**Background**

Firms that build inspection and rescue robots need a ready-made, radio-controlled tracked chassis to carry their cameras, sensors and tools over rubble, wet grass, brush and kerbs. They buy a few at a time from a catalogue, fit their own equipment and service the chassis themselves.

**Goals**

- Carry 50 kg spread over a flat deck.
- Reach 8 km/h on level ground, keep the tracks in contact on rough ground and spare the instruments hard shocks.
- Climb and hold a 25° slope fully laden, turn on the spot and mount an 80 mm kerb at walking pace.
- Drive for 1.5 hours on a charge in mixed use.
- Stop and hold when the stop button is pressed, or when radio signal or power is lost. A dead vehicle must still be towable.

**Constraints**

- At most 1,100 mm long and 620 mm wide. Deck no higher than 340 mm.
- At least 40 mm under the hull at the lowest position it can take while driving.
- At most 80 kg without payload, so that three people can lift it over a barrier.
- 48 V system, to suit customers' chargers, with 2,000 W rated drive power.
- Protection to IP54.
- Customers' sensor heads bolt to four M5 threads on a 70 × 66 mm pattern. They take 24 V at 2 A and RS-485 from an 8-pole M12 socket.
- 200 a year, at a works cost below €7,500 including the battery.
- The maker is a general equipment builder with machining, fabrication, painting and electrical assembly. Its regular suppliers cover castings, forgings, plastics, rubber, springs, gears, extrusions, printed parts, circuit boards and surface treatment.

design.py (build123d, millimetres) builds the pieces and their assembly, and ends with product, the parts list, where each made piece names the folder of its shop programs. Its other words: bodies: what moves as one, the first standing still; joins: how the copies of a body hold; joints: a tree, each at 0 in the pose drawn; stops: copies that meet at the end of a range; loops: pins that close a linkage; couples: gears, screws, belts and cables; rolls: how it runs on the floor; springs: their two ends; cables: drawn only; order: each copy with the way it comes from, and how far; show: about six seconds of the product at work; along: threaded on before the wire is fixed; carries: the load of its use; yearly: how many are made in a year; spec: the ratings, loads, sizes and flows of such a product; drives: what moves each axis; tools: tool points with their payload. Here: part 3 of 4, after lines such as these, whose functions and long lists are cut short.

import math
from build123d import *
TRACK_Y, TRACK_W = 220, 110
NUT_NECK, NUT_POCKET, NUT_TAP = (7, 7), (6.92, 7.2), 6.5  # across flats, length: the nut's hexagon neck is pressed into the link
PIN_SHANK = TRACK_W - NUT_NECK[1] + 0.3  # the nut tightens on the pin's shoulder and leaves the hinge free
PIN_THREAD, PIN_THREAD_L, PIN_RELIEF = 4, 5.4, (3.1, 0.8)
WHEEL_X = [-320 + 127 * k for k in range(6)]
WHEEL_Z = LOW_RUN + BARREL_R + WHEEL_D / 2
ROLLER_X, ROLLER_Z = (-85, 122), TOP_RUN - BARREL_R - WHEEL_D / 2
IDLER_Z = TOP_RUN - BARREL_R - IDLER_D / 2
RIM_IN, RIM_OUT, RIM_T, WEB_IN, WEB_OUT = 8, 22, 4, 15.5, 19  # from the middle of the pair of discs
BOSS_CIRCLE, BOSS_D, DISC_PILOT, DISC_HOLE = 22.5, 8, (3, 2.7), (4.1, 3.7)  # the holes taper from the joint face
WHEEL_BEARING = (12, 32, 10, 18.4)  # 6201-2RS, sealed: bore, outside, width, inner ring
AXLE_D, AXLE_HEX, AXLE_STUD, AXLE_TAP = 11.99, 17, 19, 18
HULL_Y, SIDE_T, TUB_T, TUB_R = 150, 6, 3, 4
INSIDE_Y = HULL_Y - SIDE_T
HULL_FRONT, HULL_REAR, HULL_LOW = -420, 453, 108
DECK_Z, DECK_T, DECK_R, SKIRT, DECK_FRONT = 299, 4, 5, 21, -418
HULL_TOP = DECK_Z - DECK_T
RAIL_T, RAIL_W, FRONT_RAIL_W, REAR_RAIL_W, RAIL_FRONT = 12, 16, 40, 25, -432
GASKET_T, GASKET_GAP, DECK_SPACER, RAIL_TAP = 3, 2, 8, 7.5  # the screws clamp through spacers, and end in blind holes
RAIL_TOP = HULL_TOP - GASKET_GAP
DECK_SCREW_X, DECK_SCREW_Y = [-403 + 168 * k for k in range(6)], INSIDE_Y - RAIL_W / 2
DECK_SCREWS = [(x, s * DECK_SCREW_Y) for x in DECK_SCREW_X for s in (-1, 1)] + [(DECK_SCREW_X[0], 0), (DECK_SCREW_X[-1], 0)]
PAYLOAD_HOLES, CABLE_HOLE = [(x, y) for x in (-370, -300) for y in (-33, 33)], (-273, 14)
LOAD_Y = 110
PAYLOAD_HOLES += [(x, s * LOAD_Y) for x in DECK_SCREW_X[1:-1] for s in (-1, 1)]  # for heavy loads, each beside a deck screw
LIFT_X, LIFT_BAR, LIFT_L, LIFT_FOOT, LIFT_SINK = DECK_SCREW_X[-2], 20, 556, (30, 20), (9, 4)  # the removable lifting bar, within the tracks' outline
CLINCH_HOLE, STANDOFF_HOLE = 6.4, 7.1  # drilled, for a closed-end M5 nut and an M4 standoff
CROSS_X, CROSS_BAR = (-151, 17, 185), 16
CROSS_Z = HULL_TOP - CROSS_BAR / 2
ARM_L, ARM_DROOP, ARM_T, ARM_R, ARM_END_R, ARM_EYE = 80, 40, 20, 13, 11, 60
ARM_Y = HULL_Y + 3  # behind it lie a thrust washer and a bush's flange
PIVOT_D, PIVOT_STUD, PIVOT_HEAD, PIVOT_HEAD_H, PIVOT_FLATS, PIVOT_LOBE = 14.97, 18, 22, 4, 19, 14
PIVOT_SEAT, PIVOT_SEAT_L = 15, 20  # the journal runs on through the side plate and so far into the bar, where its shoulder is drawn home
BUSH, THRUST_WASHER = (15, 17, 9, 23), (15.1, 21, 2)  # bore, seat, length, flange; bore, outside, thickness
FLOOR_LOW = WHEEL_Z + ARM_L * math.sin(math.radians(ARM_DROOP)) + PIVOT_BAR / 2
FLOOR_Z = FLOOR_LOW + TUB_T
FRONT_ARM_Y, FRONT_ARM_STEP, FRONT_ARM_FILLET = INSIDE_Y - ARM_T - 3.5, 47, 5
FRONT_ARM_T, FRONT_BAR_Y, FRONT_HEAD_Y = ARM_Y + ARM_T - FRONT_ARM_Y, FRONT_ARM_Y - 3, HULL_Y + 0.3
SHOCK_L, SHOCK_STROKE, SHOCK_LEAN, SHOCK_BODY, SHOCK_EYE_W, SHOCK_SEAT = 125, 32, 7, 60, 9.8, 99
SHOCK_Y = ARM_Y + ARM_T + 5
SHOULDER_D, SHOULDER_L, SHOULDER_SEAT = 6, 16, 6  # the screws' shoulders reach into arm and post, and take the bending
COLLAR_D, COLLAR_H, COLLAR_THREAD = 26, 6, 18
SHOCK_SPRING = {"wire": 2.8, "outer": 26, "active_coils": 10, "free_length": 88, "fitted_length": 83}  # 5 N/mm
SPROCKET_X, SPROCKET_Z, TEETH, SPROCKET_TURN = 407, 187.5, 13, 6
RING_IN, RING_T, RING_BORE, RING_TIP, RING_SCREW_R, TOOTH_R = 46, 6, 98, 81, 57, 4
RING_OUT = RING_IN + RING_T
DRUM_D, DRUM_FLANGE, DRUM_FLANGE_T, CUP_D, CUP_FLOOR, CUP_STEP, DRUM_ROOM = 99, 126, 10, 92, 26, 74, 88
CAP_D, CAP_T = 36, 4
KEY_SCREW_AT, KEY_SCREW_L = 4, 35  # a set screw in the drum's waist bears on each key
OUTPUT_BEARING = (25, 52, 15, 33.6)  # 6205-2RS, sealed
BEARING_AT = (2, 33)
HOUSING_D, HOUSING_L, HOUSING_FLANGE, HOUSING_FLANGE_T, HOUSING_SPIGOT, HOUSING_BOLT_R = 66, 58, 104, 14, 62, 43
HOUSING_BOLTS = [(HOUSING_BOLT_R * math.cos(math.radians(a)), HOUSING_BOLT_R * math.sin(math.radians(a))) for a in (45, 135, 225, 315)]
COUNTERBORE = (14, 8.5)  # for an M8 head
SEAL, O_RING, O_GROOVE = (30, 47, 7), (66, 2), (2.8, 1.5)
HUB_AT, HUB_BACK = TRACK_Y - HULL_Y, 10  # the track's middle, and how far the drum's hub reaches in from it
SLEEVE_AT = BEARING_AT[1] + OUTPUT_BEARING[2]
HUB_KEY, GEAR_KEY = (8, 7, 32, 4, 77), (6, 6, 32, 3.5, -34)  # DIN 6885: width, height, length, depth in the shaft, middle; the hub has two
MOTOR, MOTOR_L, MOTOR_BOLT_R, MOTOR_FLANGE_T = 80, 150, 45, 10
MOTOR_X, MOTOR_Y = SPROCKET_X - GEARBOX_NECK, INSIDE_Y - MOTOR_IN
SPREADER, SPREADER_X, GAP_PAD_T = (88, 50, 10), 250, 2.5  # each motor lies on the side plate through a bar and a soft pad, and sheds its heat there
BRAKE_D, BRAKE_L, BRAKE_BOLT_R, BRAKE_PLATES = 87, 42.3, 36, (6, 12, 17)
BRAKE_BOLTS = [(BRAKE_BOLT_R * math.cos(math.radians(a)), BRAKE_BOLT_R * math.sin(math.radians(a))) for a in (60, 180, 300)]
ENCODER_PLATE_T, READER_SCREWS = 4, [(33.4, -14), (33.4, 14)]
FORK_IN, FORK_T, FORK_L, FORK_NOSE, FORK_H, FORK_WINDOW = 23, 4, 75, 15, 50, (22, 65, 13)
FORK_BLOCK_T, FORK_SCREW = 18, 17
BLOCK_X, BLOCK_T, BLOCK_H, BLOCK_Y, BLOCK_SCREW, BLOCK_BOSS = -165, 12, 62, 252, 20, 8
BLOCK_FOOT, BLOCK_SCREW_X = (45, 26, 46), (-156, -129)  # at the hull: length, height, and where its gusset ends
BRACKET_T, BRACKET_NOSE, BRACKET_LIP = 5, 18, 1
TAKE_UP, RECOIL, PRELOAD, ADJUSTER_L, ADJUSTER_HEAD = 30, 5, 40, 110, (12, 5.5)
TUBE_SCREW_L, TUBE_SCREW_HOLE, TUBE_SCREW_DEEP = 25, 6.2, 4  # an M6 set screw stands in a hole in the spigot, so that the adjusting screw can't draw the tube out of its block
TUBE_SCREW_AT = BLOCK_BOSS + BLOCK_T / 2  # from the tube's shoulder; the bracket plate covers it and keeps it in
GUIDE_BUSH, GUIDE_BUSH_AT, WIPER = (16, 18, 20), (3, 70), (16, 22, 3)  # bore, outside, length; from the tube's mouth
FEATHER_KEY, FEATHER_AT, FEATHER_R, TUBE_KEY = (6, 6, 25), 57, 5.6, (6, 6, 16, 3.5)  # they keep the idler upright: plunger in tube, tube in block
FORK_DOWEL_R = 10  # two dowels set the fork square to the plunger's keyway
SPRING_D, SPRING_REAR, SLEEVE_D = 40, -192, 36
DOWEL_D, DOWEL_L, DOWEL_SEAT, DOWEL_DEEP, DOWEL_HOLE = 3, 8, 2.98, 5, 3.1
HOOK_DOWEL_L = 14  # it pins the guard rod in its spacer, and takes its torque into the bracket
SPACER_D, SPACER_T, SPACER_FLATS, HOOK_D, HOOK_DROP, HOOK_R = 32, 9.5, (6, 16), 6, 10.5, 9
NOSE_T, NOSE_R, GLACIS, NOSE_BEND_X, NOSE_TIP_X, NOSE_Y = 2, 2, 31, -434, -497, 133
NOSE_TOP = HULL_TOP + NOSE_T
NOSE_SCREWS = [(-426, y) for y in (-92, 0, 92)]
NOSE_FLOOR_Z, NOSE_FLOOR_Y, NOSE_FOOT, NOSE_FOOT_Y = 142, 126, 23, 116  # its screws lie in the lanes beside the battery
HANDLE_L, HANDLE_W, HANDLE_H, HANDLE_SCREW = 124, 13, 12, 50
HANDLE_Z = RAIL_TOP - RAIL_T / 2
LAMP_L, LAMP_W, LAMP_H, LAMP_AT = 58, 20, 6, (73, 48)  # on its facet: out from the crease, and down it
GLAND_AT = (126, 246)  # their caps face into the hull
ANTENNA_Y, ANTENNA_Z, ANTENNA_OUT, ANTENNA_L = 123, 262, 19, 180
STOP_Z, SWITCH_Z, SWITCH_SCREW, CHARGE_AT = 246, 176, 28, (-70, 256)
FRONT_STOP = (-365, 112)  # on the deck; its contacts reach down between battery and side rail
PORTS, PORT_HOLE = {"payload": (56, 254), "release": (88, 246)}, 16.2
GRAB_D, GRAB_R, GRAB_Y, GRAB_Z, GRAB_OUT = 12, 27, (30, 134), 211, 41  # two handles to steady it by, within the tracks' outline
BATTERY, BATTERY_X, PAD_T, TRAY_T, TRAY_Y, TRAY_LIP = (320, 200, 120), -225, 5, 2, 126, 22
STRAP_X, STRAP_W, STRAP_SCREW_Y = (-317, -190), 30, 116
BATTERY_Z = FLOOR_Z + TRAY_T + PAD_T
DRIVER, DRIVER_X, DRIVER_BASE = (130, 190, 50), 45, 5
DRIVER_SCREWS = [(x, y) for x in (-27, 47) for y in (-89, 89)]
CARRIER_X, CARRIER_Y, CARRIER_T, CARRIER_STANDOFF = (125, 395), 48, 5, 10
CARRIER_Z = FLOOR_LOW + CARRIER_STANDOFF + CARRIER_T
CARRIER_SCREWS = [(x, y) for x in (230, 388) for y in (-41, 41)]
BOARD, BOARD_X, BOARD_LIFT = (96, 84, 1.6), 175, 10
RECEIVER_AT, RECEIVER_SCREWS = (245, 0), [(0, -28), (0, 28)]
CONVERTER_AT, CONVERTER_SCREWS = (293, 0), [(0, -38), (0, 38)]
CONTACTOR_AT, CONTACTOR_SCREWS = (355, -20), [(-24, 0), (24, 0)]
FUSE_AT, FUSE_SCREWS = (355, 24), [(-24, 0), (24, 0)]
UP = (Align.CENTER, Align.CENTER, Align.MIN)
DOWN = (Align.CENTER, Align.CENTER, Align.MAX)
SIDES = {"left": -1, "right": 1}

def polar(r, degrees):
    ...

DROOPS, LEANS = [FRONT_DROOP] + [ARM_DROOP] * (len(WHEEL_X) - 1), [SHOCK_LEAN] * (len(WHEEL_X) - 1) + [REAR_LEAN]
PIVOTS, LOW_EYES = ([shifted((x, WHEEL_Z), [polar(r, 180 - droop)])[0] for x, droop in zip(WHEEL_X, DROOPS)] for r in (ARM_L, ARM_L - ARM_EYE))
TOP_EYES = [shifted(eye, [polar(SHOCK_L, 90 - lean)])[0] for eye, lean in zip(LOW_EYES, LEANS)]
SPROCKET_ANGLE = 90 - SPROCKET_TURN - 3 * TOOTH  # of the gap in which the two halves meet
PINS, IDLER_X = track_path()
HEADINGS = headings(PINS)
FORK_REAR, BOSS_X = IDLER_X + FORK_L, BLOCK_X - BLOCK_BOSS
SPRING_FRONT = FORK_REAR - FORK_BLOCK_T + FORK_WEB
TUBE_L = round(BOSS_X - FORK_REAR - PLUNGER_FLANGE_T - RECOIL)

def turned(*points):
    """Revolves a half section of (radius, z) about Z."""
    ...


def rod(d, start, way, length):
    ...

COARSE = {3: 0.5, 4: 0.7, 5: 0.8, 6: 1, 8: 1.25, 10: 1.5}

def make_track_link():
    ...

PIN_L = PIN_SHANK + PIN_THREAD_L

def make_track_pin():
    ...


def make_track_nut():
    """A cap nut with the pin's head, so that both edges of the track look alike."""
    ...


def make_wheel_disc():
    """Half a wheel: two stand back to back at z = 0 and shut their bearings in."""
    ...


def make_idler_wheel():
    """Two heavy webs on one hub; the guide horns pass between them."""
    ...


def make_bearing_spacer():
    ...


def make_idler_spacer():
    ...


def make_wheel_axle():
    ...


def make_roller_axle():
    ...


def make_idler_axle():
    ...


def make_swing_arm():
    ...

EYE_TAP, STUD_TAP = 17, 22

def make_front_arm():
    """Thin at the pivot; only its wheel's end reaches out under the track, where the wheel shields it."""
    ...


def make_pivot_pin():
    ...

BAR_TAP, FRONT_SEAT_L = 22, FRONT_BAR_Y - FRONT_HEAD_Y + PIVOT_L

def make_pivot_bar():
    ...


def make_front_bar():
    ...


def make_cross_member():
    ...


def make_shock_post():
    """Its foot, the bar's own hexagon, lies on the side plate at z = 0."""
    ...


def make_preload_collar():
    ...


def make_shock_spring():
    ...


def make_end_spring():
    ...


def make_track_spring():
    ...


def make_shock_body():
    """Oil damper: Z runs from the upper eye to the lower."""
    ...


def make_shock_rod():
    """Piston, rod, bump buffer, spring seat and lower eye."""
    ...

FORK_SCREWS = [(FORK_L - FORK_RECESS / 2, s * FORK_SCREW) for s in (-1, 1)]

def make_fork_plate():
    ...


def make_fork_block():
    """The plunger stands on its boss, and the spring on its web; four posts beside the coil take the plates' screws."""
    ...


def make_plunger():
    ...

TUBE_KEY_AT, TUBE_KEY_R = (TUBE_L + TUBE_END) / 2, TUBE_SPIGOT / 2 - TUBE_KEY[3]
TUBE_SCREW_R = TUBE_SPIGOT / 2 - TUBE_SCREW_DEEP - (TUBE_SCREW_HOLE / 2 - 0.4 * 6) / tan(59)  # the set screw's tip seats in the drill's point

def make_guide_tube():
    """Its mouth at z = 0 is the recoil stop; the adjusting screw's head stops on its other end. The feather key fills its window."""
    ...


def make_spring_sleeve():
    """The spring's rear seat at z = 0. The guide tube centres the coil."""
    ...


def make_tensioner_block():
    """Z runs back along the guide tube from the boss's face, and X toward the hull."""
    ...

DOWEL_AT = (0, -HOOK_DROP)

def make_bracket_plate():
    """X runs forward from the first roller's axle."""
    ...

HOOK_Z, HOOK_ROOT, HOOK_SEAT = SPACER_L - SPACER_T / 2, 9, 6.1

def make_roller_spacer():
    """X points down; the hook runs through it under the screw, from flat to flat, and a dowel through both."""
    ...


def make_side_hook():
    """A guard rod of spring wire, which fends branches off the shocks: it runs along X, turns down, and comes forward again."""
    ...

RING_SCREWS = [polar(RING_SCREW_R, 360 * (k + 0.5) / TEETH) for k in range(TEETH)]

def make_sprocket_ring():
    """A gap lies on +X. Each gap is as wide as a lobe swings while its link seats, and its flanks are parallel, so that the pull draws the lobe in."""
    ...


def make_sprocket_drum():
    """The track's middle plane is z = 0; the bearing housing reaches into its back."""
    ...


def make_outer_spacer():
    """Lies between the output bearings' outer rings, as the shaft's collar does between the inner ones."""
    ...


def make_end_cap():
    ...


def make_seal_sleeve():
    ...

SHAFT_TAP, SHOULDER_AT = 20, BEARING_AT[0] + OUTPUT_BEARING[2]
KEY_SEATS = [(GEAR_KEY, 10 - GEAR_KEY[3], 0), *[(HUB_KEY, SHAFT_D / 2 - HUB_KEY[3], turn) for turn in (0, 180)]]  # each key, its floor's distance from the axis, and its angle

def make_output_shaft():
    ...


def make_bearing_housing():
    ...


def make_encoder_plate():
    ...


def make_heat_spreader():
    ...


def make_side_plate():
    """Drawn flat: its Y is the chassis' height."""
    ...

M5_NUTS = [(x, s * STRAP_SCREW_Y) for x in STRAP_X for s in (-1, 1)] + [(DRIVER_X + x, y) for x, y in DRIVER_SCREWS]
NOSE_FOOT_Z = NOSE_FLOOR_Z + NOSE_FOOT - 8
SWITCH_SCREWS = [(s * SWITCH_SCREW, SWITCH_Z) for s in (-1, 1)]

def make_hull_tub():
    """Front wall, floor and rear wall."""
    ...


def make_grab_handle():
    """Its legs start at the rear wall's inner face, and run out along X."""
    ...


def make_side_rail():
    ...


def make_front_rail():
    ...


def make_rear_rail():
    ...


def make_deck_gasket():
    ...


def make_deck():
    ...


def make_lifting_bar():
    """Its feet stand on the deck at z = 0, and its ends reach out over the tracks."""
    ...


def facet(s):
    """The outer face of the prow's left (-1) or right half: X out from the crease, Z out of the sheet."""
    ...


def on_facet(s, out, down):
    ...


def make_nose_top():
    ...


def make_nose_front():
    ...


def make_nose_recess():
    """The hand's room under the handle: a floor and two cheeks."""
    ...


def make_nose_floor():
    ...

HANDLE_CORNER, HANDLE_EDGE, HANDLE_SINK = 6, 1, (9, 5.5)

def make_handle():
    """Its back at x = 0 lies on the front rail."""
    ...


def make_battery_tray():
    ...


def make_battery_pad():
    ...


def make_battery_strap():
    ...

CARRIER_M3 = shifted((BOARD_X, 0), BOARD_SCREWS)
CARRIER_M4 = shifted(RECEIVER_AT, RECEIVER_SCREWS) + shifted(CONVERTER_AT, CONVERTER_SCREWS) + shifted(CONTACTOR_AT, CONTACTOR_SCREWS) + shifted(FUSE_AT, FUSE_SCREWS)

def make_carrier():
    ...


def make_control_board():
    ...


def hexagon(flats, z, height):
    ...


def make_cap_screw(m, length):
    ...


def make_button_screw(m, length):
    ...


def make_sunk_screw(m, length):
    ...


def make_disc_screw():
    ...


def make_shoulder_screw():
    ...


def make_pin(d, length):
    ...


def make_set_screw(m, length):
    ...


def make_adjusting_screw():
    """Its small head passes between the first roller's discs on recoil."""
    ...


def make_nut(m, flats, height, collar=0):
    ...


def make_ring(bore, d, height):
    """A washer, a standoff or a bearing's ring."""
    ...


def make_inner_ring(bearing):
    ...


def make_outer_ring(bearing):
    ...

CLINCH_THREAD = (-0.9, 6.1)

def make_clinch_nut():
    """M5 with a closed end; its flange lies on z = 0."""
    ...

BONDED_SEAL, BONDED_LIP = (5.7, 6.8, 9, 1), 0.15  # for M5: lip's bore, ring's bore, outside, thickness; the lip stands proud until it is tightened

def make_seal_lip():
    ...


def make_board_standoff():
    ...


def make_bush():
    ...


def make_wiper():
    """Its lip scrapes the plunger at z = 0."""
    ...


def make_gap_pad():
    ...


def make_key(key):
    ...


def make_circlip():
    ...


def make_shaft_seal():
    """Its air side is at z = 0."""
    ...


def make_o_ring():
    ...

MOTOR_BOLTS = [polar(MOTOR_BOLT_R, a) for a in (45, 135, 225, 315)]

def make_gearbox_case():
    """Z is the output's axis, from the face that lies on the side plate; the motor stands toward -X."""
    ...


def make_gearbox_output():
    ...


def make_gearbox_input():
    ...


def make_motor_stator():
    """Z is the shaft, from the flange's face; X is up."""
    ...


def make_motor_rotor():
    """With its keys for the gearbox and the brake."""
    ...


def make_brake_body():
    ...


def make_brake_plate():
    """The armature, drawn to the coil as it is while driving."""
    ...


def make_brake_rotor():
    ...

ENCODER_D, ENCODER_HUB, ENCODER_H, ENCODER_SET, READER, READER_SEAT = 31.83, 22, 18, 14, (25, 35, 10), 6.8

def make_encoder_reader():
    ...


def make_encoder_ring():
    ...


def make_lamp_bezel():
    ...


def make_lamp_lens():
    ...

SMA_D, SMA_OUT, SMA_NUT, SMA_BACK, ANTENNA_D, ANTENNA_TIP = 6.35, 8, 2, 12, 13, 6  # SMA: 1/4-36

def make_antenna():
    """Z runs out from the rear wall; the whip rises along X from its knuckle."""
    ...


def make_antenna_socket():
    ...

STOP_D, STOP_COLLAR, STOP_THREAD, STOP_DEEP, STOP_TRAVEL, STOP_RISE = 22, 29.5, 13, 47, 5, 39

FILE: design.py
def make_stop_body():
    with BuildPart() as body:
        add(turned((0, -STOP_THREAD), (STOP_D / 2, -STOP_THREAD), (STOP_D / 2, 0), (STOP_COLLAR / 2, 0), (STOP_COLLAR / 2, 10), (STOP_COLLAR / 2 - 1, 11), (9.15, 11), (9.15, 0), (0, 0)))
    return body.part


def make_stop_head():
    with BuildPart() as head:
        add(rod(40, (0, 0, STOP_RISE), (0, 0, -1), 19))
        fillet(head.edges().group_by(Axis.Z)[-1], 9.5)
        add(rod(18.1, (0, 0, STOP_TRAVEL), (0, 0, 1), STOP_RISE / 2))
    return head.part


def make_stop_contacts():
    with BuildPart() as contacts:
        with Locations((0, 0, -STOP_THREAD)):
            Box(STOP_COLLAR, STOP_COLLAR, 6, align=DOWN)
            with GridLocations(10, 0, 2, 1):
                Box(9.7, 38, STOP_DEEP - STOP_THREAD, align=DOWN)
    return contacts.part


SWITCH_FLANGE, SWITCH_DEEP, SWITCH_STUDS = (72, 44, 5), 34, 9


def make_switch_body():
    with BuildPart() as body:
        with BuildSketch():
            SlotOverall(*SWITCH_FLANGE[:2])
            with Locations((-SWITCH_SCREW, 0), (SWITCH_SCREW, 0)):
                Circle(5.5 / 2, mode=Mode.SUBTRACT)
        extrude(amount=SWITCH_FLANGE[2])
        add([rod(31.6, (0, 0, 0), (0, 0, -1), SWITCH_DEEP - 10), *[rod(8, (s * SWITCH_STUDS, 0, 0), (0, 0, -1), SWITCH_DEEP) for s in (-1, 1)]])
        add(rod(12.1, (0, 0, SWITCH_FLANGE[2]), (0, 0, -1), 15), mode=Mode.SUBTRACT)
    return body.part


def make_switch_knob():
    with BuildPart() as knob:
        with BuildSketch(Plane.XY.offset(SWITCH_FLANGE[2] + 0.1)):
            Circle(19)
        extrude(amount=6)
        with BuildSketch(Plane.XY.offset(SWITCH_FLANGE[2] + 6)):
            SlotOverall(36, 10, rotation=90)
        extrude(amount=14)
        add(rod(12, (0, 0, SWITCH_FLANGE[2] + 0.1), (0, 0, -1), 15))
    return knob.part


CHARGE_BACK = 13.5


def make_charge_socket():
    """The wall's inner face is at z = 0."""
    with BuildPart() as socket:
        add(turned((0, -8.5), (10, -8.5), (10, -2.5), (12, -2.5), (12, 0), (10, 0), (10, 13), (8.5, 13), (8.5, 1), (0, 1)))
        with Locations((0, 0, -CHARGE_BACK)):
            with PolarLocations(5.5, 3):
                Cylinder(1.25, CHARGE_BACK + 11, align=UP)
    return socket.part


def make_charge_cap():
    with BuildPart() as cap:
        add(turned((0, 13), (10, 13), (10, 6), (11.5, 6), (11.5, 14), (10.5, 15), (0, 15)))
    return cap.part


PORT_THREAD, PORT_FACE, PORT_TAIL, PORT_MATE = 16, 10, 13, 12  # M12 circular connectors


def make_port():
    """The wall's inner face is at z = 0."""
    with BuildPart() as socket:
        add(turned((0, -PORT_TAIL), (4, -PORT_TAIL), (4, -9), (PORT_THREAD / 2, -9), (PORT_THREAD / 2, -3), (10, -3), (10, 0), (PORT_THREAD / 2, 0), (PORT_THREAD / 2, PORT_FACE),
                   (PORT_MATE / 2, PORT_FACE), (PORT_MATE / 2, 1), (4.2, 1), (4.2, PORT_FACE - 0.5), (0, PORT_FACE - 0.5)))
    return socket.part


def make_port_plug(length):
    """Screws into a port; its shoulder lies at z = 0."""
    with BuildPart() as plug_:
        add(turned((0, 0), (4.3, 0), (4.3, -7), (PORT_MATE / 2, -7), (PORT_MATE / 2, 0), (7.5, 0), (7.5, length - 1), (6.5, length), (0, length)))
    return plug_.part


def make_deck_plug():
    """Its head lies on the deck at z = 0, and its lip snaps out under it."""
    r = CABLE_HOLE[1] / 2
    with BuildPart() as plug_:
        add(turned((0, 1), (r, 1), (r + 1.5, 0.4), (r + 1.5, 0), (r + 0.1, 0), (r + 0.1, -DECK_T), (r + 0.8, -DECK_T), (r + 0.8, -DECK_T - 0.5), (r - 0.8, -DECK_T - 3), (r - 2.5, -DECK_T - 3), (r - 2.5, -1.5), (0, -1.5)))
    return plug_.part


GLAND_L = 22


def make_gland():
    with BuildPart() as gland:
        add([turned((0, -8), (6, -8), (6, 5.5), (8.35, 5.5), (8.35, 16), (7.9, 17.5), (6, GLAND_L), (0, GLAND_L)), hexagon(15, 0, 3.5)])
        Hole(6.2 / 2)
    return gland.part


CLIP_EYE, LAMP_CLIP_X, CHARGE_CLIP_X = 6.5, (-150, -250, -350), (90, 290)


def make_cable_clip():
    with BuildPart() as clip:
        Box(16, 16, 1.5, align=UP)
        with BuildSketch(Plane.YZ):
            with Locations((0, CLIP_EYE)):
                Circle(4.5)
                Rectangle(5, CLIP_EYE - 1, align=(Align.CENTER, Align.MAX))
                Circle(3.2, mode=Mode.SUBTRACT)
        extrude(amount=3, both=True)
    return clip.part


BATTERY_POSTS, BATTERY_POST_Z, BATTERY_POST_L = {"plus": 30, "minus": -12, "charge": -70}, 96, 12


def make_battery():
    with BuildPart() as battery:
        Box(*BATTERY, align=UP)
        fillet(battery.edges().filter_by(Axis.Z), 8)
        chamfer(battery.edges().group_by(Axis.Z)[-1], 2)
        add([rod(16, (BATTERY[0] / 2, y, BATTERY_POST_Z), (1, 0, 0), BATTERY_POST_L) for y in BATTERY_POSTS.values()])
    return battery.part


DRIVER_POWER_X, DRIVER_PHASES, DRIVER_SUPPLY = 45, (40, 55, 70), 12
DRIVER_SIGNAL_X, DRIVER_ENCODER, DRIVER_HALL = 5, 45, 68


def make_driver():
    case = DRIVER[2] - 8
    with BuildPart() as driver:
        Box(*DRIVER[:2], DRIVER_BASE, align=UP)
        Box(DRIVER[0] - 4, DRIVER[1] - 26, case, align=UP)
        fillet(driver.edges().filter_by(Axis.Z), 4)
        with Locations(*[(DRIVER_POWER_X, s * y, case) for y in (DRIVER_SUPPLY, *DRIVER_PHASES) for s in (-1, 1)]):
            Cylinder(5.5, DRIVER[2] - case, align=UP)
        with Locations(*[(DRIVER_SIGNAL_X, y, case) for y in (-DRIVER_HALL, -DRIVER_ENCODER, 0, DRIVER_ENCODER, DRIVER_HALL)]):
            Box(9, 18, DRIVER[2] - case, align=UP)
        add([rod(5.5, (x, y, 0), (0, 0, 1), DRIVER_BASE) for x, y in DRIVER_SCREWS], mode=Mode.SUBTRACT)
    return driver.part


FOOT_T = 3
RECEIVER, CONVERTER, CONTACTOR, FUSE, STUD_H, STUD_X = (28, 45, 16), (58, 66, 22), (38, 38, 40), (38, 22, 16), 10, 11


def make_module(size, screws, corner, studs=False):
    """A boxed unit with two feet."""
    with BuildPart() as module:
        with BuildSketch():
            SlotCenterPoint((0, 0), screws[1], 12)
            with Locations(*screws):
                Circle(4.5 / 2, mode=Mode.SUBTRACT)
        extrude(amount=FOOT_T)
        with BuildSketch():
            RectangleRounded(*size[:2], corner)
        extrude(amount=size[2])
        if studs:
            add([rod(8, (s * STUD_X, 0, size[2]), (0, 0, 1), STUD_H) for s in (-1, 1)])
    return module.part


# ---------------------------------------------------------------- places
def facing(at, z_dir, x_dir=None):
    return Location(Plane(at, x_dir=x_dir, z_dir=z_dir))


def outward(s, x, y, z, turn=0):
    """On side s with Z pointing away from the chassis' middle, and X turned up from the rear."""
    along, up = polar(1, turn)
    return facing((x, s * y, z), (0, s, 0), (along, 0, up))


def inward(s, x, y, z, turn=0):
    return outward(s, x, y, z, turn) * Rotation(180, 0, 0)


def rearward(x, y, z):
    return facing((x, y, z), (1, 0, 0), (0, 0, 1))


def forward(x, y, z):
    return facing((x, y, z), (-1, 0, 0), (0, 0, 1))


def lift(z, x=0, y=0):
    return Location((x, y, z))


FLIP = Rotation(180, 0, 0)
BOTH = list(SIDES.values())
STOPS = [(rearward(HULL_REAR, 0, STOP_Z), TUB_T), (facing((*FRONT_STOP, DECK_Z), (0, 0, 1), (0, 1, 0)), DECK_T)]  # each with its panel's thickness
STATIONS = [(s, k) for s in BOTH for k in range(len(WHEEL_X))]
END_STATIONS = [(s, k) for s, k in STATIONS if k in (0, len(WHEEL_X) - 1)]
MIDDLE_STATIONS = [at for at in STATIONS if at not in END_STATIONS]
WASHERS = [(s, k, y) for s, k in STATIONS for y in ((HULL_Y,) if k else (FRONT_BAR_Y, INSIDE_Y - THRUST_WASHER[2]))]
ROAD = [(s, x, WHEEL_Z) for s in BOTH for x in WHEEL_X]
ROLLERS = [(s, x, ROLLER_Z) for x in ROLLER_X for s in BOTH]
IDLERS = [(s, IDLER_X, IDLER_Z) for s in BOTH]
HUBS = ROAD + ROLLERS + IDLERS
CLIPS = [(s, x, GLAND_AT[1]) for s in BOTH for x in LAMP_CLIP_X] + [(SIDES["left"], x, CHARGE_AT[1]) for x in CHARGE_CLIP_X]
PLAIN_HUBS = ROAD + ROLLERS[2:]  # the first rollers' screws hold the brackets too
SPRING_TOP = SHOCK_SEAT - SHOCK_SPRING["fitted_length"]
WASHER_T, LARGE_WASHER_T = 1.6, 2
BOARD_Z = CARRIER_Z + BOARD_LIFT
TAIL_X = MOTOR_X - MOTOR_L
MODULES = {"Receiver": (RECEIVER_AT, RECEIVER_SCREWS), "Converter": (CONVERTER_AT, CONVERTER_SCREWS), "Contactor": (CONTACTOR_AT, CONTACTOR_SCREWS), "Fuse holder": (FUSE_AT, FUSE_SCREWS)}


def hub(s, x, z):
    return outward(s, x, TRACK_Y, z)


def pivot(s, k, y):
    return outward(s, PIVOTS[k][0], y, PIVOTS[k][1], -DROOPS[k])


def arm_y(k):
    return ARM_Y if k else FRONT_ARM_Y


def shock(s, k):
    up, back = polar(1, LEANS[k])
    return facing((TOP_EYES[k][0], s * SHOCK_Y, TOP_EYES[k][1]), (-back, 0, -up), (up, 0, -back))


def tensioner(s, x):
    """On the guide's axis, with Z to the rear and X toward the hull."""
    return facing((x, s * TRACK_Y, IDLER_Z), (1, 0, 0), (0, -s, 0))


def keyed(floor, middle):
    return facing((floor, 0, middle), (1, 0, 0), (0, 0, 1))


def output(s, turn=SPROCKET_ANGLE):
    return outward(s, SPROCKET_X, HULL_Y, SPROCKET_Z, turn)


def motor(s):
    return rearward(MOTOR_X, s * MOTOR_Y, SPROCKET_Z)


def tail(s):
    return forward(TAIL_X, s * MOTOR_Y, SPROCKET_Z)


def lamp(s):
    return facing(on_facet(s, *LAMP_AT), facet(s).z_dir, facet(s).x_dir)


def link_place(s, pin, heading):
    along, up = polar(1, heading)
    return facing((pin[0], s * TRACK_Y, pin[1]), (up, 0, -along), (along, 0, up))


if __name__ == "__main__":
    link, track_pin, track_nut = make_track_link(), make_track_pin(), make_track_nut()
    wheel_disc, disc_screw = make_wheel_disc(), make_disc_screw()
    wheel_inner, wheel_outer, bearing_spacer = make_inner_ring(WHEEL_BEARING), make_outer_ring(WHEEL_BEARING), make_bearing_spacer()
    arm, bush, pivot_pin, pivot_bar, wheel_axle, roller_axle = make_swing_arm(), make_bush(), make_pivot_pin(), make_pivot_bar(), make_wheel_axle(), make_roller_axle()
    post, shock_body, shock_rod, collar, shock_spring = make_shock_post(), make_shock_body(), make_shock_rod(), make_preload_collar(), make_shock_spring()
    shoulder_screw, m8_washer, large_washer, thrust_washer = make_shoulder_screw(), make_ring(8.4, 16, WASHER_T), make_ring(8.4, 24, LARGE_WASHER_T), make_ring(*THRUST_WASHER)
    axle_screw, post_screw, sunk_m4, short_sunk_m4 = make_button_screw(8, 16), make_button_screw(8, 12), make_sunk_screw(4, 16), make_sunk_screw(4, 12)
    cap_m8, short_cap_m8, cap_m6, cap_m5, cap_m4 = make_cap_screw(8, 25), make_cap_screw(8, 20), make_cap_screw(6, 20), make_cap_screw(5, 12), make_cap_screw(4, 8)
    side_plate, fork_plate, sprocket_ring = make_side_plate(), make_fork_plate(), make_sprocket_ring()
    clinch_nut, deck_spacer, deck_screw, collar_screw = make_clinch_nut(), make_ring(4.3, DECK_SPACER, GASKET_GAP), make_sunk_screw(4, 12), make_set_screw(3, 4)
    halves = (Location(), FLIP)
    seats = (-WEB_IN, WEB_IN - WHEEL_BEARING[2])
    key_seats = [Rotation(0, 0, turn) * keyed(floor, key[4]) for key, floor, turn in KEY_SEATS]
    assembly = Compound(children=[
        Location() * make_hull_tub(),  # Hull tub-1
        *[facing((0, y, 0), (0, -1, 0), (1, 0, 0)) * side_plate for y in (-INSIDE_Y, HULL_Y)],  # Side plate
        *[lift(RAIL_TOP, 0, s * DECK_SCREW_Y) * make_side_rail() for s in BOTH],  # Side rail
        lift(RAIL_TOP) * make_front_rail(),  # Front rail-1
        lift(RAIL_TOP) * make_rear_rail(),  # Rear rail-1
        *[lift(GRAB_Z, HULL_REAR - TUB_T, y) * make_grab_handle() for y in (-GRAB_Y[1], GRAB_Y[0])],  # Grab handle
        *[lift(CROSS_Z, x) * make_cross_member() for x in CROSS_X],  # Cross member
        *[outward(s, x, HULL_Y, CROSS_Z) * make_button_screw(6, 35) for s in BOTH for x in CROSS_X],  # Cross member screw
        lift(RAIL_TOP) * make_deck_gasket(),  # Deck gasket-1
        Location() * make_deck(),  # Deck-1
        lift(DECK_Z, CABLE_HOLE[0]) * make_deck_plug(),  # Deck plug-1
        *[lift(HULL_TOP, x, y) * FLIP * clinch_nut for x, y in PAYLOAD_HOLES],  # Payload nut
        *[lift(RAIL_TOP, x, y) * deck_spacer for x, y in DECK_SCREWS + NOSE_SCREWS],  # Deck spacer
        *[lift(DECK_Z, x, y) * deck_screw for x, y in DECK_SCREWS],  # Deck screw
        lift(DECK_Z, LIFT_X) * make_lifting_bar(),  # Lifting bar-1
        *[lift(DECK_Z + LIFT_FOOT[1] + LIFT_BAR - LIFT_SINK[1], LIFT_X, s * LOAD_Y) * make_cap_screw(5, 45) for s in BOTH],  # Lifting screw

        Location() * make_nose_top(),  # Nose top-1
        Location() * make_nose_front(),  # Nose front-1
        Location() * make_nose_recess(),  # Nose recess-1
        Location() * make_nose_floor(),  # Nose floor-1
        *[lift(NOSE_TOP, x, y) * make_button_screw(3, 12) for x, y in NOSE_SCREWS],  # Nose screw
        *[forward(HULL_FRONT - NOSE_T, s * NOSE_FOOT_Y, NOSE_FOOT_Z) * clinch_nut for s in BOTH],  # Nose nut
        *[rearward(HULL_FRONT + TUB_T, s * NOSE_FOOT_Y, NOSE_FOOT_Z) * make_ring(*BONDED_SEAL[1:]) for s in BOTH],  # Bonded seal ring
        *[rearward(HULL_FRONT + TUB_T, s * NOSE_FOOT_Y, NOSE_FOOT_Z) * make_seal_lip() for s in BOTH],  # Bonded seal lip
        *[rearward(HULL_FRONT + TUB_T + BONDED_SEAL[3], s * NOSE_FOOT_Y, NOSE_FOOT_Z) * make_button_screw(5, 12) for s in BOTH],  # Nose foot screw
        lift(HANDLE_Z, RAIL_FRONT) * make_handle(),  # Handle-1
        *[forward(RAIL_FRONT - HANDLE_W + HANDLE_SINK[1], s * HANDLE_SCREW, HANDLE_Z) * make_cap_screw(5, 20) for s in BOTH],  # Handle screw

        *[lamp(s) * make_lamp_bezel() for s in BOTH],  # Lamp bezel
        *[lamp(s) * make_lamp_lens() for s in BOTH],  # Lamp lens
        *[lamp(s) * FLIP * lift(NOSE_T) * make_nut(10, 14, 3) for s in BOTH],  # Lamp nut
        *[rearward(HULL_FRONT + TUB_T, s * GLAND_AT[0], GLAND_AT[1]) * make_gland() for s in BOTH],  # Gland
        *[forward(HULL_FRONT, s * GLAND_AT[0], GLAND_AT[1]) * make_nut(12, 17, 4) for s in BOTH],  # Gland nut
        *[inward(s, x, INSIDE_Y, z) * make_cable_clip() for s, x, z in CLIPS],  # Cable clip

        lift(PIVOTS[0][1], PIVOTS[0][0]) * make_front_bar(),  # Front bar-1
        *[lift(z, x) * pivot_bar for x, z in PIVOTS[1:]],  # Pivot bar
        *[pivot(s, k, y) * thrust_washer for s, k, y in WASHERS],  # Thrust washer
        *[pivot(s, k, INSIDE_Y - PIVOT_SEAT_L if k else FRONT_BAR_Y - FRONT_SEAT_L) * pivot_pin for s, k in STATIONS],  # Pivot pin
        *[pivot(s, 0, FRONT_ARM_Y) * make_front_arm() for s in BOTH],  # Front arm
        *[pivot(s, k, ARM_Y) * arm for s, k in STATIONS if k],  # Swing arm
        *[pivot(s, k, arm_y(k) + ARM_T / 2) * half * lift(ARM_T / 2) * bush for s, k in STATIONS for half in halves],  # Arm bush
        *[outward(s, x, HULL_Y, z) * post for s in BOTH for x, z in TOP_EYES],  # Shock post
        *[inward(s, x, INSIDE_Y, z) * large_washer for s in BOTH for x, z in TOP_EYES],  # Post washer
        *[inward(s, x, INSIDE_Y - LARGE_WASHER_T, z) * post_screw for s in BOTH for x, z in TOP_EYES],  # Post screw
        *[shock(*at) * shock_body for at in STATIONS],  # Shock body
        *[shock(*at) * shock_rod for at in STATIONS],  # Shock rod
        *[shock(*at) * lift(SPRING_TOP - COLLAR_H) * collar for at in STATIONS],  # Preload collar
        *[shock(*at) * facing((COLLAR_D / 2, 0, SPRING_TOP - COLLAR_H / 2), (1, 0, 0)) * collar_screw for at in STATIONS],  # Collar screw
        *[shock(*at) * lift(SPRING_TOP) * shock_spring for at in MIDDLE_STATIONS],  # Shock spring
        *[shock(*at) * lift(SPRING_TOP) * make_end_spring() for at in END_STATIONS],  # End spring
        *[outward(s, x, ARM_Y + ARM_T - SHOULDER_SEAT, z) * shoulder_screw for s, k in STATIONS for x, z in (TOP_EYES[k], LOW_EYES[k])],  # Shock screw

        *[outward(s, x, ARM_Y + ARM_T, z) * wheel_axle for s, x, z in ROAD],  # Wheel axle
        *[outward(s, x, HULL_Y, z) * roller_axle for s, x, z in ROLLERS],  # Roller axle
        *[inward(s, x, INSIDE_Y, z) * make_nut(10, 16, 8.4, 3) for s, x, z in ROLLERS],  # Roller nut
        *[hub(*at) * half * wheel_disc for at in ROAD + ROLLERS for half in halves],  # Wheel disc
        *[hub(*at) * make_idler_wheel() for at in IDLERS],  # Idler wheel
        *[hub(*at) * FLIP * lift(WEB_OUT, *polar(BOSS_CIRCLE, a)) * disc_screw for at in ROAD + ROLLERS for a in (30, 150, 270)],  # Disc screw
        *[hub(*at) * lift(z) * wheel_inner for at in HUBS for z in seats],  # Wheel bearing inner
        *[hub(*at) * lift(z) * wheel_outer for at in HUBS for z in seats],  # Wheel bearing outer
        *[hub(*at) * lift(-seats[1]) * bearing_spacer for at in HUBS],  # Bearing spacer
        *[hub(*at) * lift(WEB_IN) * m8_washer for at in PLAIN_HUBS],  # Axle washer
        *[hub(*at) * lift(WEB_IN + WASHER_T) * axle_screw for at in PLAIN_HUBS],  # Axle screw

        *[hub(*at) * lift(-FORK_IN) * make_idler_axle() for at in IDLERS],  # Idler axle
        *[hub(*at) * lift(WEB_IN) * make_idler_spacer() for at in IDLERS],  # Idler spacer
        *[hub(*at) * half * lift(FORK_IN) * fork_plate for at in IDLERS for half in halves],  # Fork plate
        *[hub(*at) * half * lift(FORK_IN + FORK_T) * axle_screw for at in IDLERS for half in halves],  # Idler screw
        *[hub(*at) * half * lift(FORK_IN + FORK_T, x, y) * short_sunk_m4 for at in IDLERS for half in halves for x, y in FORK_SCREWS],  # Fork screw
        *[rearward(FORK_REAR, s * TRACK_Y, IDLER_Z) * make_fork_block() for s in BOTH],  # Fork block
        *[tensioner(s, FORK_REAR - FORK_BLOCK_T) * FLIP * make_sunk_screw(10, 30) for s in BOTH],  # Plunger screw
        *[tensioner(s, FORK_REAR) * make_plunger() for s in BOTH],  # Plunger
        *[tensioner(s, FORK_REAR) * lift(-DOWEL_L / 2, k * FORK_DOWEL_R) * make_pin(DOWEL_D, DOWEL_L) for s in BOTH for k in (-1, 1)],  # Fork dowel
        *[tensioner(s, SPRING_FRONT) * make_track_spring() for s in BOTH],  # Track spring
        *[tensioner(s, BOSS_X - TUBE_L) * make_guide_tube() for s in BOTH],  # Guide tube
        *[tensioner(s, BOSS_X - TUBE_L + z) * make_ring(*GUIDE_BUSH) for s in BOTH for z in GUIDE_BUSH_AT],  # Guide bush
        *[tensioner(s, BOSS_X - TUBE_L) * make_wiper() for s in BOTH],  # Wiper
        *[tensioner(s, BOSS_X - TUBE_L) * keyed(FEATHER_R, FEATHER_AT) * make_key(FEATHER_KEY) for s in BOTH],  # Feather key
        *[tensioner(s, BOSS_X - TUBE_L) * keyed(TUBE_KEY_R, TUBE_KEY_AT) * make_key(TUBE_KEY) for s in BOTH],  # Tube key
        *[tensioner(s, SPRING_REAR) * make_spring_sleeve() for s in BOTH],  # Spring sleeve
        *[tensioner(s, BOSS_X) * make_tensioner_block() for s in BOTH],  # Tensioner block
        *[outward(s, BOSS_X + TUBE_SCREW_AT, TRACK_Y + TUBE_SCREW_R + TUBE_SCREW_L, IDLER_Z) * make_set_screw(6, TUBE_SCREW_L) for s in BOTH],  # Tube screw
        *[tensioner(s, BLOCK_X + BLOCK_T + TAKE_UP) * make_adjusting_screw() for s in BOTH],  # Adjusting screw
        *[inward(s, x, INSIDE_Y, IDLER_Z + k * BLOCK_SCREW) * short_cap_m8 for s in BOTH for x in BLOCK_SCREW_X for k in (-1, 1)],  # Block screw
        *[facing((ROLLER_X[0], y, ROLLER_Z), (0, 1, 0), (-1, 0, 0)) * make_bracket_plate() for y in (-BLOCK_Y - BRACKET_T, BLOCK_Y)],  # Bracket plate
        *[outward(s, BLOCK_X + BLOCK_T / 2, BLOCK_Y + BRACKET_T, IDLER_Z + k * BLOCK_SCREW) * make_button_screw(6, 20) for s in BOTH for k in (-1, 1)],  # Bracket screw
        *[outward(s, ROLLER_X[0], TRACK_Y + WEB_IN, ROLLER_Z, -90) * make_roller_spacer() for s in BOTH],  # Roller spacer
        *[outward(-1, ROLLER_X[0] - HOOK_ROOT, -s * (TRACK_Y + WEB_IN + HOOK_Z), ROLLER_Z - HOOK_DROP) * make_side_hook() for s in BOTH],  # Side hook
        *[outward(s, ROLLER_X[0] - DOWEL_AT[0], BLOCK_Y - SPACER_T, ROLLER_Z + DOWEL_AT[1]) * make_pin(DOWEL_D, HOOK_DOWEL_L) for s in BOTH],  # Hook dowel
        *[outward(s, ROLLER_X[0], BLOCK_Y + BRACKET_T, ROLLER_Z) * large_washer for s in BOTH],  # Bracket washer
        *[outward(s, ROLLER_X[0], BLOCK_Y + BRACKET_T + LARGE_WASHER_T, ROLLER_Z) * make_button_screw(8, 35) for s in BOTH],  # Roller screw

        *[output(s, 0) * make_bearing_housing() for s in BOTH],  # Bearing housing
        *[output(s, 0) * lift(HOUSING_FLANGE_T - COUNTERBORE[1], x, y) * cap_m8 for s in BOTH for x, y in HOUSING_BOLTS],  # Housing screw
        *[output(s, 0) * lift(O_GROOVE[1] / 2) * make_o_ring() for s in BOTH],  # Housing O-ring
        *[output(s, 0) * lift(BEARING_AT[0] - 2) * make_circlip() for s in BOTH],  # Circlip
        *[output(s, 0) * lift(HOUSING_L - 1) * FLIP * make_shaft_seal() for s in BOTH],  # Shaft seal
        *[output(s) * lift(z) * make_inner_ring(OUTPUT_BEARING) for s in BOTH for z in BEARING_AT],  # Output bearing inner
        *[output(s) * lift(z) * make_outer_ring(OUTPUT_BEARING) for s in BOTH for z in BEARING_AT],  # Output bearing outer
        *[output(s) * lift(SHOULDER_AT) * make_outer_spacer() for s in BOTH],  # Outer spacer
        *[output(s) * make_output_shaft() for s in BOTH],  # Output shaft
        *[output(s) * seat * make_key(HUB_KEY) for s in BOTH for seat in key_seats[1:]],  # Hub key
        *[output(s) * key_seats[0] * make_key(GEAR_KEY) for s in BOTH],  # Gear key
        *[output(s) * lift(SLEEVE_AT) * make_seal_sleeve() for s in BOTH],  # Seal sleeve
        *[output(s) * lift(HUB_AT) * make_sprocket_drum() for s in BOTH],  # Sprocket drum
        *[output(s) * lift(HUB_AT + KEY_SCREW_AT) * seat * lift(HUB_KEY[1] + KEY_SCREW_L, -HUB_KEY[4]) * make_set_screw(6, KEY_SCREW_L) for s in BOTH for seat in key_seats[1:]],  # Key screw
        *[output(s) * lift(HUB_AT) * half * lift(RING_IN) * sprocket_ring for s in BOTH for half in halves],  # Sprocket ring
        *[output(s) * lift(HUB_AT) * half * lift(RING_OUT, x, y) * sunk_m4 for s in BOTH for half in halves for x, y in RING_SCREWS],  # Ring screw
        *[output(s) * lift(HUB_AT + CUP_FLOOR) * make_end_cap() for s in BOTH],  # End cap
        *[output(s) * lift(HUB_AT + CUP_FLOOR + CAP_T) * short_cap_m8 for s in BOTH],  # End screw

        *[output(s, 0) * lift(-SIDE_T) * make_gearbox_case() for s in BOTH],  # Gearbox case
        *[output(s) * lift(-SIDE_T) * make_gearbox_output() for s in BOTH],  # Gearbox output
        *[motor(s) * make_gearbox_input() for s in BOTH],  # Gearbox input
        *[motor(s) * make_motor_stator() for s in BOTH],  # Motor stator
        *[motor(s) * make_motor_rotor() for s in BOTH],  # Motor rotor
        *[motor(s) * FLIP * lift(MOTOR_FLANGE_T, x, y) * cap_m6 for s in BOTH for x, y in MOTOR_BOLTS],  # Motor screw
        *[inward(s, SPREADER_X, INSIDE_Y, SPROCKET_Z) * make_heat_spreader() for s in BOTH],  # Heat spreader
        *[inward(s, SPREADER_X, INSIDE_Y - SPREADER[2], SPROCKET_Z) * make_gap_pad() for s in BOTH],  # Gap pad
        *[tail(s) * make_brake_body() for s in BOTH],  # Brake body
        *[tail(s) * make_brake_plate() for s in BOTH],  # Brake plate
        *[tail(s) * make_brake_rotor() for s in BOTH],  # Brake rotor
        *[tail(s) * lift(BRAKE_L) * make_encoder_plate() for s in BOTH],  # Encoder plate
        *[tail(s) * lift(BRAKE_L + ENCODER_PLATE_T, x, y) * make_cap_screw(4, 55) for s in BOTH for x, y in BRAKE_BOLTS],  # Brake screw
        *[tail(s) * lift(BRAKE_L + ENCODER_PLATE_T) * make_encoder_reader() for s in BOTH],  # Encoder reader
        *[tail(s) * lift(BRAKE_L + ENCODER_PLATE_T) * make_encoder_ring() for s in BOTH],  # Encoder ring
        *[tail(s) * lift(BRAKE_L + ENCODER_PLATE_T + READER_SEAT, x, y) * make_cap_screw(3, 10) for s in BOTH for x, y in READER_SCREWS],  # Reader screw
        *[tail(s) * facing((x * ENCODER_HUB / 2, y * ENCODER_HUB / 2, BRAKE_L + ENCODER_PLATE_T + ENCODER_SET), (x, y, 0)) * make_set_screw(3, 5) for s in BOTH for x, y in ((1, 0), (0, 1))],  # Encoder set screw

        *[link_place(s, pin, heading) * link for s in BOTH for pin, heading in zip(PINS, HEADINGS)],  # Track link
        *[outward(s, x, TRACK_Y - TRACK_W / 2 + NUT_NECK[1] + PIN_SHANK, z) * track_pin for s in BOTH for x, z in PINS],  # Track pin
        *[inward(s, x, TRACK_Y - TRACK_W / 2, z, heading) * track_nut for s in BOTH for (x, z), heading in zip(PINS, HEADINGS)],  # Track nut

        *[lift(FLOOR_LOW, x, y) * FLIP * clinch_nut for x, y in M5_NUTS],  # Floor nut
        lift(FLOOR_Z, BATTERY_X) * make_battery_tray(),  # Battery tray-1
        lift(FLOOR_Z + TRAY_T, BATTERY_X) * make_battery_pad(),  # Battery pad-1
        lift(BATTERY_Z, BATTERY_X) * make_battery(),  # Battery-1
        *[lift(FLOOR_Z + TRAY_T, x) * make_battery_strap() for x in STRAP_X],  # Battery strap
        *[lift(FLOOR_Z + 2 * TRAY_T, x, y) * cap_m5 for x, y in M5_NUTS[:4]],  # Strap screw
        lift(FLOOR_Z, DRIVER_X) * make_driver(),  # Motor driver-1
        *[lift(FLOOR_Z + DRIVER_BASE, x, y) * cap_m5 for x, y in M5_NUTS[4:]],  # Driver screw
        *[lift(FLOOR_LOW, x, y) * make_ring(4, STANDOFF_HOLE, CARRIER_STANDOFF) for x, y in CARRIER_SCREWS],  # Carrier standoff
        lift(CARRIER_Z - CARRIER_T) * make_carrier(),  # Carrier-1
        *[lift(CARRIER_Z, x, y) * make_cap_screw(4, 10) for x, y in CARRIER_SCREWS],  # Carrier screw
        *[lift(CARRIER_Z, x, y) * make_board_standoff() for x, y in CARRIER_M3],  # Board standoff
        lift(BOARD_Z, BOARD_X) * make_control_board(),  # Control board-1
        *[lift(BOARD_Z + BOARD[2], x, y) * make_cap_screw(3, 6) for x, y in CARRIER_M3],  # Board screw
        lift(CARRIER_Z, *RECEIVER_AT) * make_module(RECEIVER, RECEIVER_SCREWS, 3),  # Receiver-1
        lift(CARRIER_Z, *CONVERTER_AT) * make_module(CONVERTER, CONVERTER_SCREWS, 4),  # Converter-1
        lift(CARRIER_Z, *CONTACTOR_AT) * make_module(CONTACTOR, CONTACTOR_SCREWS, 18, True),  # Contactor-1
        lift(CARRIER_Z, *FUSE_AT) * make_module(FUSE, FUSE_SCREWS, 4, True),  # Fuse holder-1
        *[lift(CARRIER_Z + FOOT_T, x, y) * cap_m4 for x, y in CARRIER_M4],  # Module screw

        *[place * make_stop_body() for place, _ in STOPS],  # Stop button body
        *[place * make_stop_head() for place, _ in STOPS],  # Stop button head
        *[place * FLIP * lift(panel) * make_ring(STOP_D, 29, 6) for place, panel in STOPS],  # Stop button nut
        *[place * make_stop_contacts() for place, _ in STOPS],  # Stop button contacts
        facing((HULL_REAR, 0, SWITCH_Z), (1, 0, 0), (0, 1, 0)) * make_switch_body(),  # Main switch body-1
        facing((HULL_REAR, 0, SWITCH_Z), (1, 0, 0), (0, 1, 0)) * make_switch_knob(),  # Main switch knob-1
        *[rearward(HULL_REAR + SWITCH_FLANGE[2], y, z) * make_button_screw(5, 16) for y, z in SWITCH_SCREWS],  # Switch screw
        *[forward(HULL_REAR - TUB_T, y, z) * make_nut(5, 8, 4.7) for y, z in SWITCH_SCREWS],  # Switch nut
        rearward(HULL_REAR - TUB_T, *CHARGE_AT) * make_charge_socket(),  # Charge socket-1
        rearward(HULL_REAR, *CHARGE_AT) * make_nut(20, 23, 2),  # Charge socket nut-1
        rearward(HULL_REAR - TUB_T, *CHARGE_AT) * make_charge_cap(),  # Charge socket cap-1
        rearward(HULL_REAR - TUB_T, *PORTS["payload"]) * make_port(),  # Payload socket-1
        rearward(HULL_REAR - TUB_T, *PORTS["release"]) * make_port(),  # Release socket-1
        *[rearward(HULL_REAR, *at) * make_nut(PORT_THREAD, 19, 3) for at in PORTS.values()],  # Socket nut
        rearward(HULL_REAR - TUB_T + PORT_FACE, *PORTS["payload"]) * make_port_plug(25),  # Bridge plug-1
        rearward(HULL_REAR - TUB_T + PORT_FACE, *PORTS["release"]) * make_port_plug(6),  # Release socket cap-1
        *[rearward(HULL_REAR, s * ANTENNA_Y, ANTENNA_Z) * make_antenna_socket() for s in BOTH],  # Antenna socket
        *[rearward(HULL_REAR, s * ANTENNA_Y, ANTENNA_Z) * make_nut(SMA_D, 8, SMA_NUT) for s in BOTH],  # Antenna nut
        *[rearward(HULL_REAR, s * ANTENNA_Y, ANTENNA_Z) * make_antenna() for s in BOTH],  # Antenna
    ])


# ---------------------------------------------------------------- product
def made(name, material, finish, **more):
    return {name: {"folder": name.lower().replace(" ", "_"), "material": material, "finish": finish, **more}}


def standard(size, *names, finish="zinc steel"):
    return {name: {"bought": size, "finish": finish} for name in names}


def unit(name, sold_as, material, finish, grams, **more):
    return {name: {"bought": sold_as, "material": material, "finish": finish, "grams": grams, **more}}


def thread(male, d, start, end, pitch=None):
    return {"male": male, "d": d, "pitch": pitch or COARSE[d], "from": list(start), "to": list(end)}


def axial(male, d, z0, z1, pitch=None):
    return thread(male, d, (0, 0, z0), (0, 0, z1), pitch)


SHEET, BAR, TURNING, NYLON = "aluminium 5052-H32", "aluminium 6061-T6", "steel C45", "PA6-GF30"
BLACK, SILVER, BRIGHT, BLACKENED = "#1c1c1e paint", "#d4d6d9 paint", "aluminium", "blackened steel"
GEARBOX_NAME = "right-angle gearbox 10:1, planetary and spiral bevel, 70 N m, keyed hollow output 20"
MOTOR_NAME = "brushless motor 48 V 1000 W 3000 rpm 3.2 N m, frame 80, Hall sensors, winding thermistor, tail shaft"
BRAKE_NAME = "spring-applied brake 4 N m, 24 V, bore 14, 87 x 42.3, flange"
ENCODER_NAME = "magnetic encoder ring and reader 32, bore 12, 12800 steps"
SHOCK_NAME = f"oil damper {SHOCK_L} x {SHOCK_STROKE} with threaded body and bump buffer"
LAMP_NAME = "sealed LED lamp 24 V 3 W, 58 x 20, stud M10x1"
STOP_NAME = "latching mushroom emergency stop switch for a 22 mm hole, 2 NC contacts 10 A"
SWITCH_NAME = "battery isolator switch 60 V 150 A with detents"
CHARGE_NAME = "circular panel socket M20 x 1 with screw cap, 3 poles, 10 A"
SMA_NAME = "SMA bulkhead socket with nut, on coaxial lead"
PAYLOAD_NAME = "circular connector M12 A, 8 pins, panel, rear mount, 30 V, 2 A"
RELEASE_NAME = "circular connector M12 A, 4 pins, panel, rear mount, 250 V, 4 A"
BONDED_NAME = "bonded seal M5, 5.7 x 9 x 1, nitrile, 400 bar"
SMA_PITCH = 0.706
PORT_THREADS = [axial(True, PORT_THREAD, 0, PORT_FACE, 1.5), axial(False, PORT_MATE, 1, PORT_FACE, 1)]

PIECES = {
    **made("Hull tub", SHEET, BLACK), **made("Side plate", SHEET, BLACK), **made("Side rail", BAR, BLACK), **made("Front rail", BAR, BLACK), **made("Rear rail", BAR, BLACK),
    **made("Cross member", BAR, BRIGHT), **made("Deck gasket", "foam", "black foam"), **made("Deck", SHEET, "#38383a paint"),
    **made("Nose top", SHEET, SILVER), **made("Nose front", SHEET, SILVER), **made("Nose recess", SHEET, SILVER), **made("Nose floor", SHEET, SILVER), **made("Handle", BAR, BLACK),
    **made("Grab handle", SHEET, BLACK), **made("Lifting bar", BAR, BLACK), **made("Heat spreader", BAR, BRIGHT),
    **made("Pivot bar", BAR, BLACK, threads=[thread(False, 10, (0, s * (INSIDE_Y - PIVOT_SEAT_L), 0), (0, s * (INSIDE_Y - PIVOT_SEAT_L - BAR_TAP), 0)) for s in BOTH]),
    **made("Front bar", BAR, BLACK, threads=[thread(False, 10, (0, s * (FRONT_BAR_Y - FRONT_SEAT_L), 0), (0, s * (FRONT_BAR_Y - FRONT_SEAT_L - BAR_TAP), 0)) for s in BOTH]),
    **made("Pivot pin", TURNING, "zinc steel", threads=[axial(True, 10, -3, -PIVOT_STUD)]),
    **made("Swing arm", BAR, BRIGHT, threads=[thread(False, 10, (ARM_L, 0, ARM_T), (ARM_L, 0, 0))]),
    **made("Front arm", BAR, BRIGHT, threads=[thread(False, 10, (ARM_L, 0, FRONT_ARM_T), (ARM_L, 0, FRONT_ARM_T - STUD_TAP))]),
    **made("Shock post", TURNING, "zinc steel"), **made("Preload collar", BAR, BRIGHT), **made("Shock spring", "spring steel", "zinc steel"), **made("End spring", "spring steel", "zinc steel"),
    **made("Wheel axle", TURNING, "zinc steel", threads=[axial(True, 10, -3, -AXLE_STUD)]), **made("Roller axle", TURNING, "zinc steel"),
    **made("Wheel disc", NYLON, "black plastic"), **made("Idler wheel", BAR, "black anodised aluminium"), **made("Bearing spacer", TURNING, "zinc steel"),
    **made("Idler axle", TURNING, "zinc steel"), **made("Idler spacer", TURNING, "zinc steel"), **made("Fork plate", "mild steel S235", BLACK), **made("Fork block", BAR, BLACK),
    **made("Plunger", TURNING, "nickel"), **made("Track spring", "spring steel", "#d8b40a paint"),
    **made("Guide tube", TURNING, "zinc steel"), **made("Spring sleeve", BAR, BRIGHT),
    **made("Tensioner block", BAR, BLACK), **made("Bracket plate", SHEET, BLACK),
    **made("Roller spacer", TURNING, BLACKENED), **made("Side hook", "spring steel", "zinc steel"),
    **made("Bearing housing", BAR, BLACK), **made("Outer spacer", BAR, BRIGHT), **made("Output shaft", "alloy steel 42CrMo4", BLACKENED), **made("Seal sleeve", "stainless steel 420", "stainless steel"),
    **made("Sprocket drum", BAR, BRIGHT), **made("Sprocket ring", TURNING, BLACKENED), **made("End cap", TURNING, "zinc steel"), **made("Encoder plate", SHEET, BRIGHT),
    **made("Track link", NYLON, "black plastic"), **made("Track pin", "bolt steel 23MnB4", "zinc steel", threads=[axial(True, PIN_THREAD, -PIN_SHANK - PIN_RELIEF[1], -PIN_L)]),
    **made("Track nut", "cold-heading steel C10C", "zinc steel", threads=[axial(False, PIN_THREAD, -NUT_NECK[1], NUT_TAP - NUT_NECK[1])]),
    **made("Battery tray", SHEET, BRIGHT), **made("Battery pad", "foam", "black foam"), **made("Battery strap", SHEET, BRIGHT), **made("Carrier", SHEET, BRIGHT),
    **made("Control board", "FR4", "green plastic"),

    **standard("ISO10642 M4x12", "Deck screw", "Fork screw", finish=BLACKENED), **standard("ISO10642 M4x16", "Ring screw", finish=BLACKENED),
    **standard("ISO10642 M10x30", "Plunger screw"),
    **standard("ISO7380 M3x12", "Nose screw"), **standard("ISO7380 M5x12", "Nose foot screw"), **standard("ISO7380 M8x12", "Post screw"), **standard("ISO7380 M5x16", "Switch screw"), **standard("ISO7380 M6x20", "Bracket screw", finish=BLACKENED),
    **standard("ISO7380 M6x35", "Cross member screw", finish=BLACKENED), **standard("ISO7380 M8x16", "Axle screw", "Idler screw"), **standard("ISO7380 M8x35", "Roller screw"),
    **standard("ISO4762 M3x6", "Board screw"), **standard("ISO4762 M3x10", "Reader screw"), **standard("ISO4762 M4x8", "Module screw"), **standard("ISO4762 M4x10", "Carrier screw"),
    **standard("ISO4026 M3x4", "Collar screw"), **standard("ISO4026 M6x25", "Tube screw"), **standard("ISO4026 M6x35", "Key screw"),
    **standard("ISO4762 M4x55", "Brake screw"), **standard("ISO4762 M5x12", "Strap screw", "Driver screw"), **standard("ISO4762 M5x20", "Handle screw", finish=BLACKENED), **standard("ISO4762 M5x45", "Lifting screw", finish=BLACKENED),
    **standard("ISO4762 M6x20", "Motor screw"), **standard("ISO4762 M8x20", "Block screw", "End screw"), **standard("ISO4762 M8x25", "Housing screw", finish=BLACKENED),
    **standard("ISO4026 M3x5", "Encoder set screw"), **standard("TAPPING 3.5x32", "Disc screw", finish=BLACKENED), **standard("ISO2338 3x8", "Fork dowel"), **standard("ISO2338 3x14", "Hook dowel"),
    **standard("ISO7089 M8", "Axle washer"), **standard("ISO7040 M10", "Roller nut"), **standard("ISO4032 M5", "Switch nut"),
    **standard("STANDOFF M4x10", "Carrier standoff"),
    **standard("BEARING 6201", "Wheel bearing inner", "Wheel bearing outer", finish="bright steel"), **standard("BEARING 6205", "Output bearing inner", "Output bearing outer", finish="bright steel"),
    **standard("ORING 66x2", "Housing O-ring", finish="black rubber"),
    **{name: {"bought": "closed-end self-clinching nut M5", "material": "mild steel", "finish": "zinc steel", "grams": 1.8, "threads": [axial(False, 5, *CLINCH_THREAD)]} for name in ("Nose nut", "Floor nut", "Payload nut")},
    **unit("Deck spacer", "aluminium round spacer M4 x 2, plain, outside 8", "aluminium", BRIGHT, 0.2),
    **unit("Bonded seal ring", BONDED_NAME, "mild steel", "zinc steel", 0.2), **unit("Bonded seal lip", BONDED_NAME, "rubber", "black rubber", 0.02),
    **unit("Cable clip", "self-adhesive cable clip 16 x 16, for cables to 6", "PA6", "black plastic", 0.7),
    **unit("Shock screw", "shoulder screw 6 x 16, M5, ISO 7379, 12.9", "alloy steel 12.9", BLACKENED, 7.2, threads=[axial(True, 5, -2.4, -9.5)]),
    **{name: {"bought": "large or penny washer ISO7093 M8, 24 x 2, zinc steel", "material": "mild steel", "finish": "zinc steel", "grams": 6.2} for name in ("Bracket washer", "Post washer")},
    **unit("Thrust washer", "shim ring 15 x 21 x 2, steel, DIN 988", "spring steel", BLACKENED, 2.6),
    **unit("Adjusting screw", "hexagon bolt M8 x 110, small head 12, JIS B 1180, 10.9, with a nylon locking patch", "alloy steel 10.9", "zinc steel", 40, threads=[axial(True, 8, -1.25, -ADJUSTER_L)]),
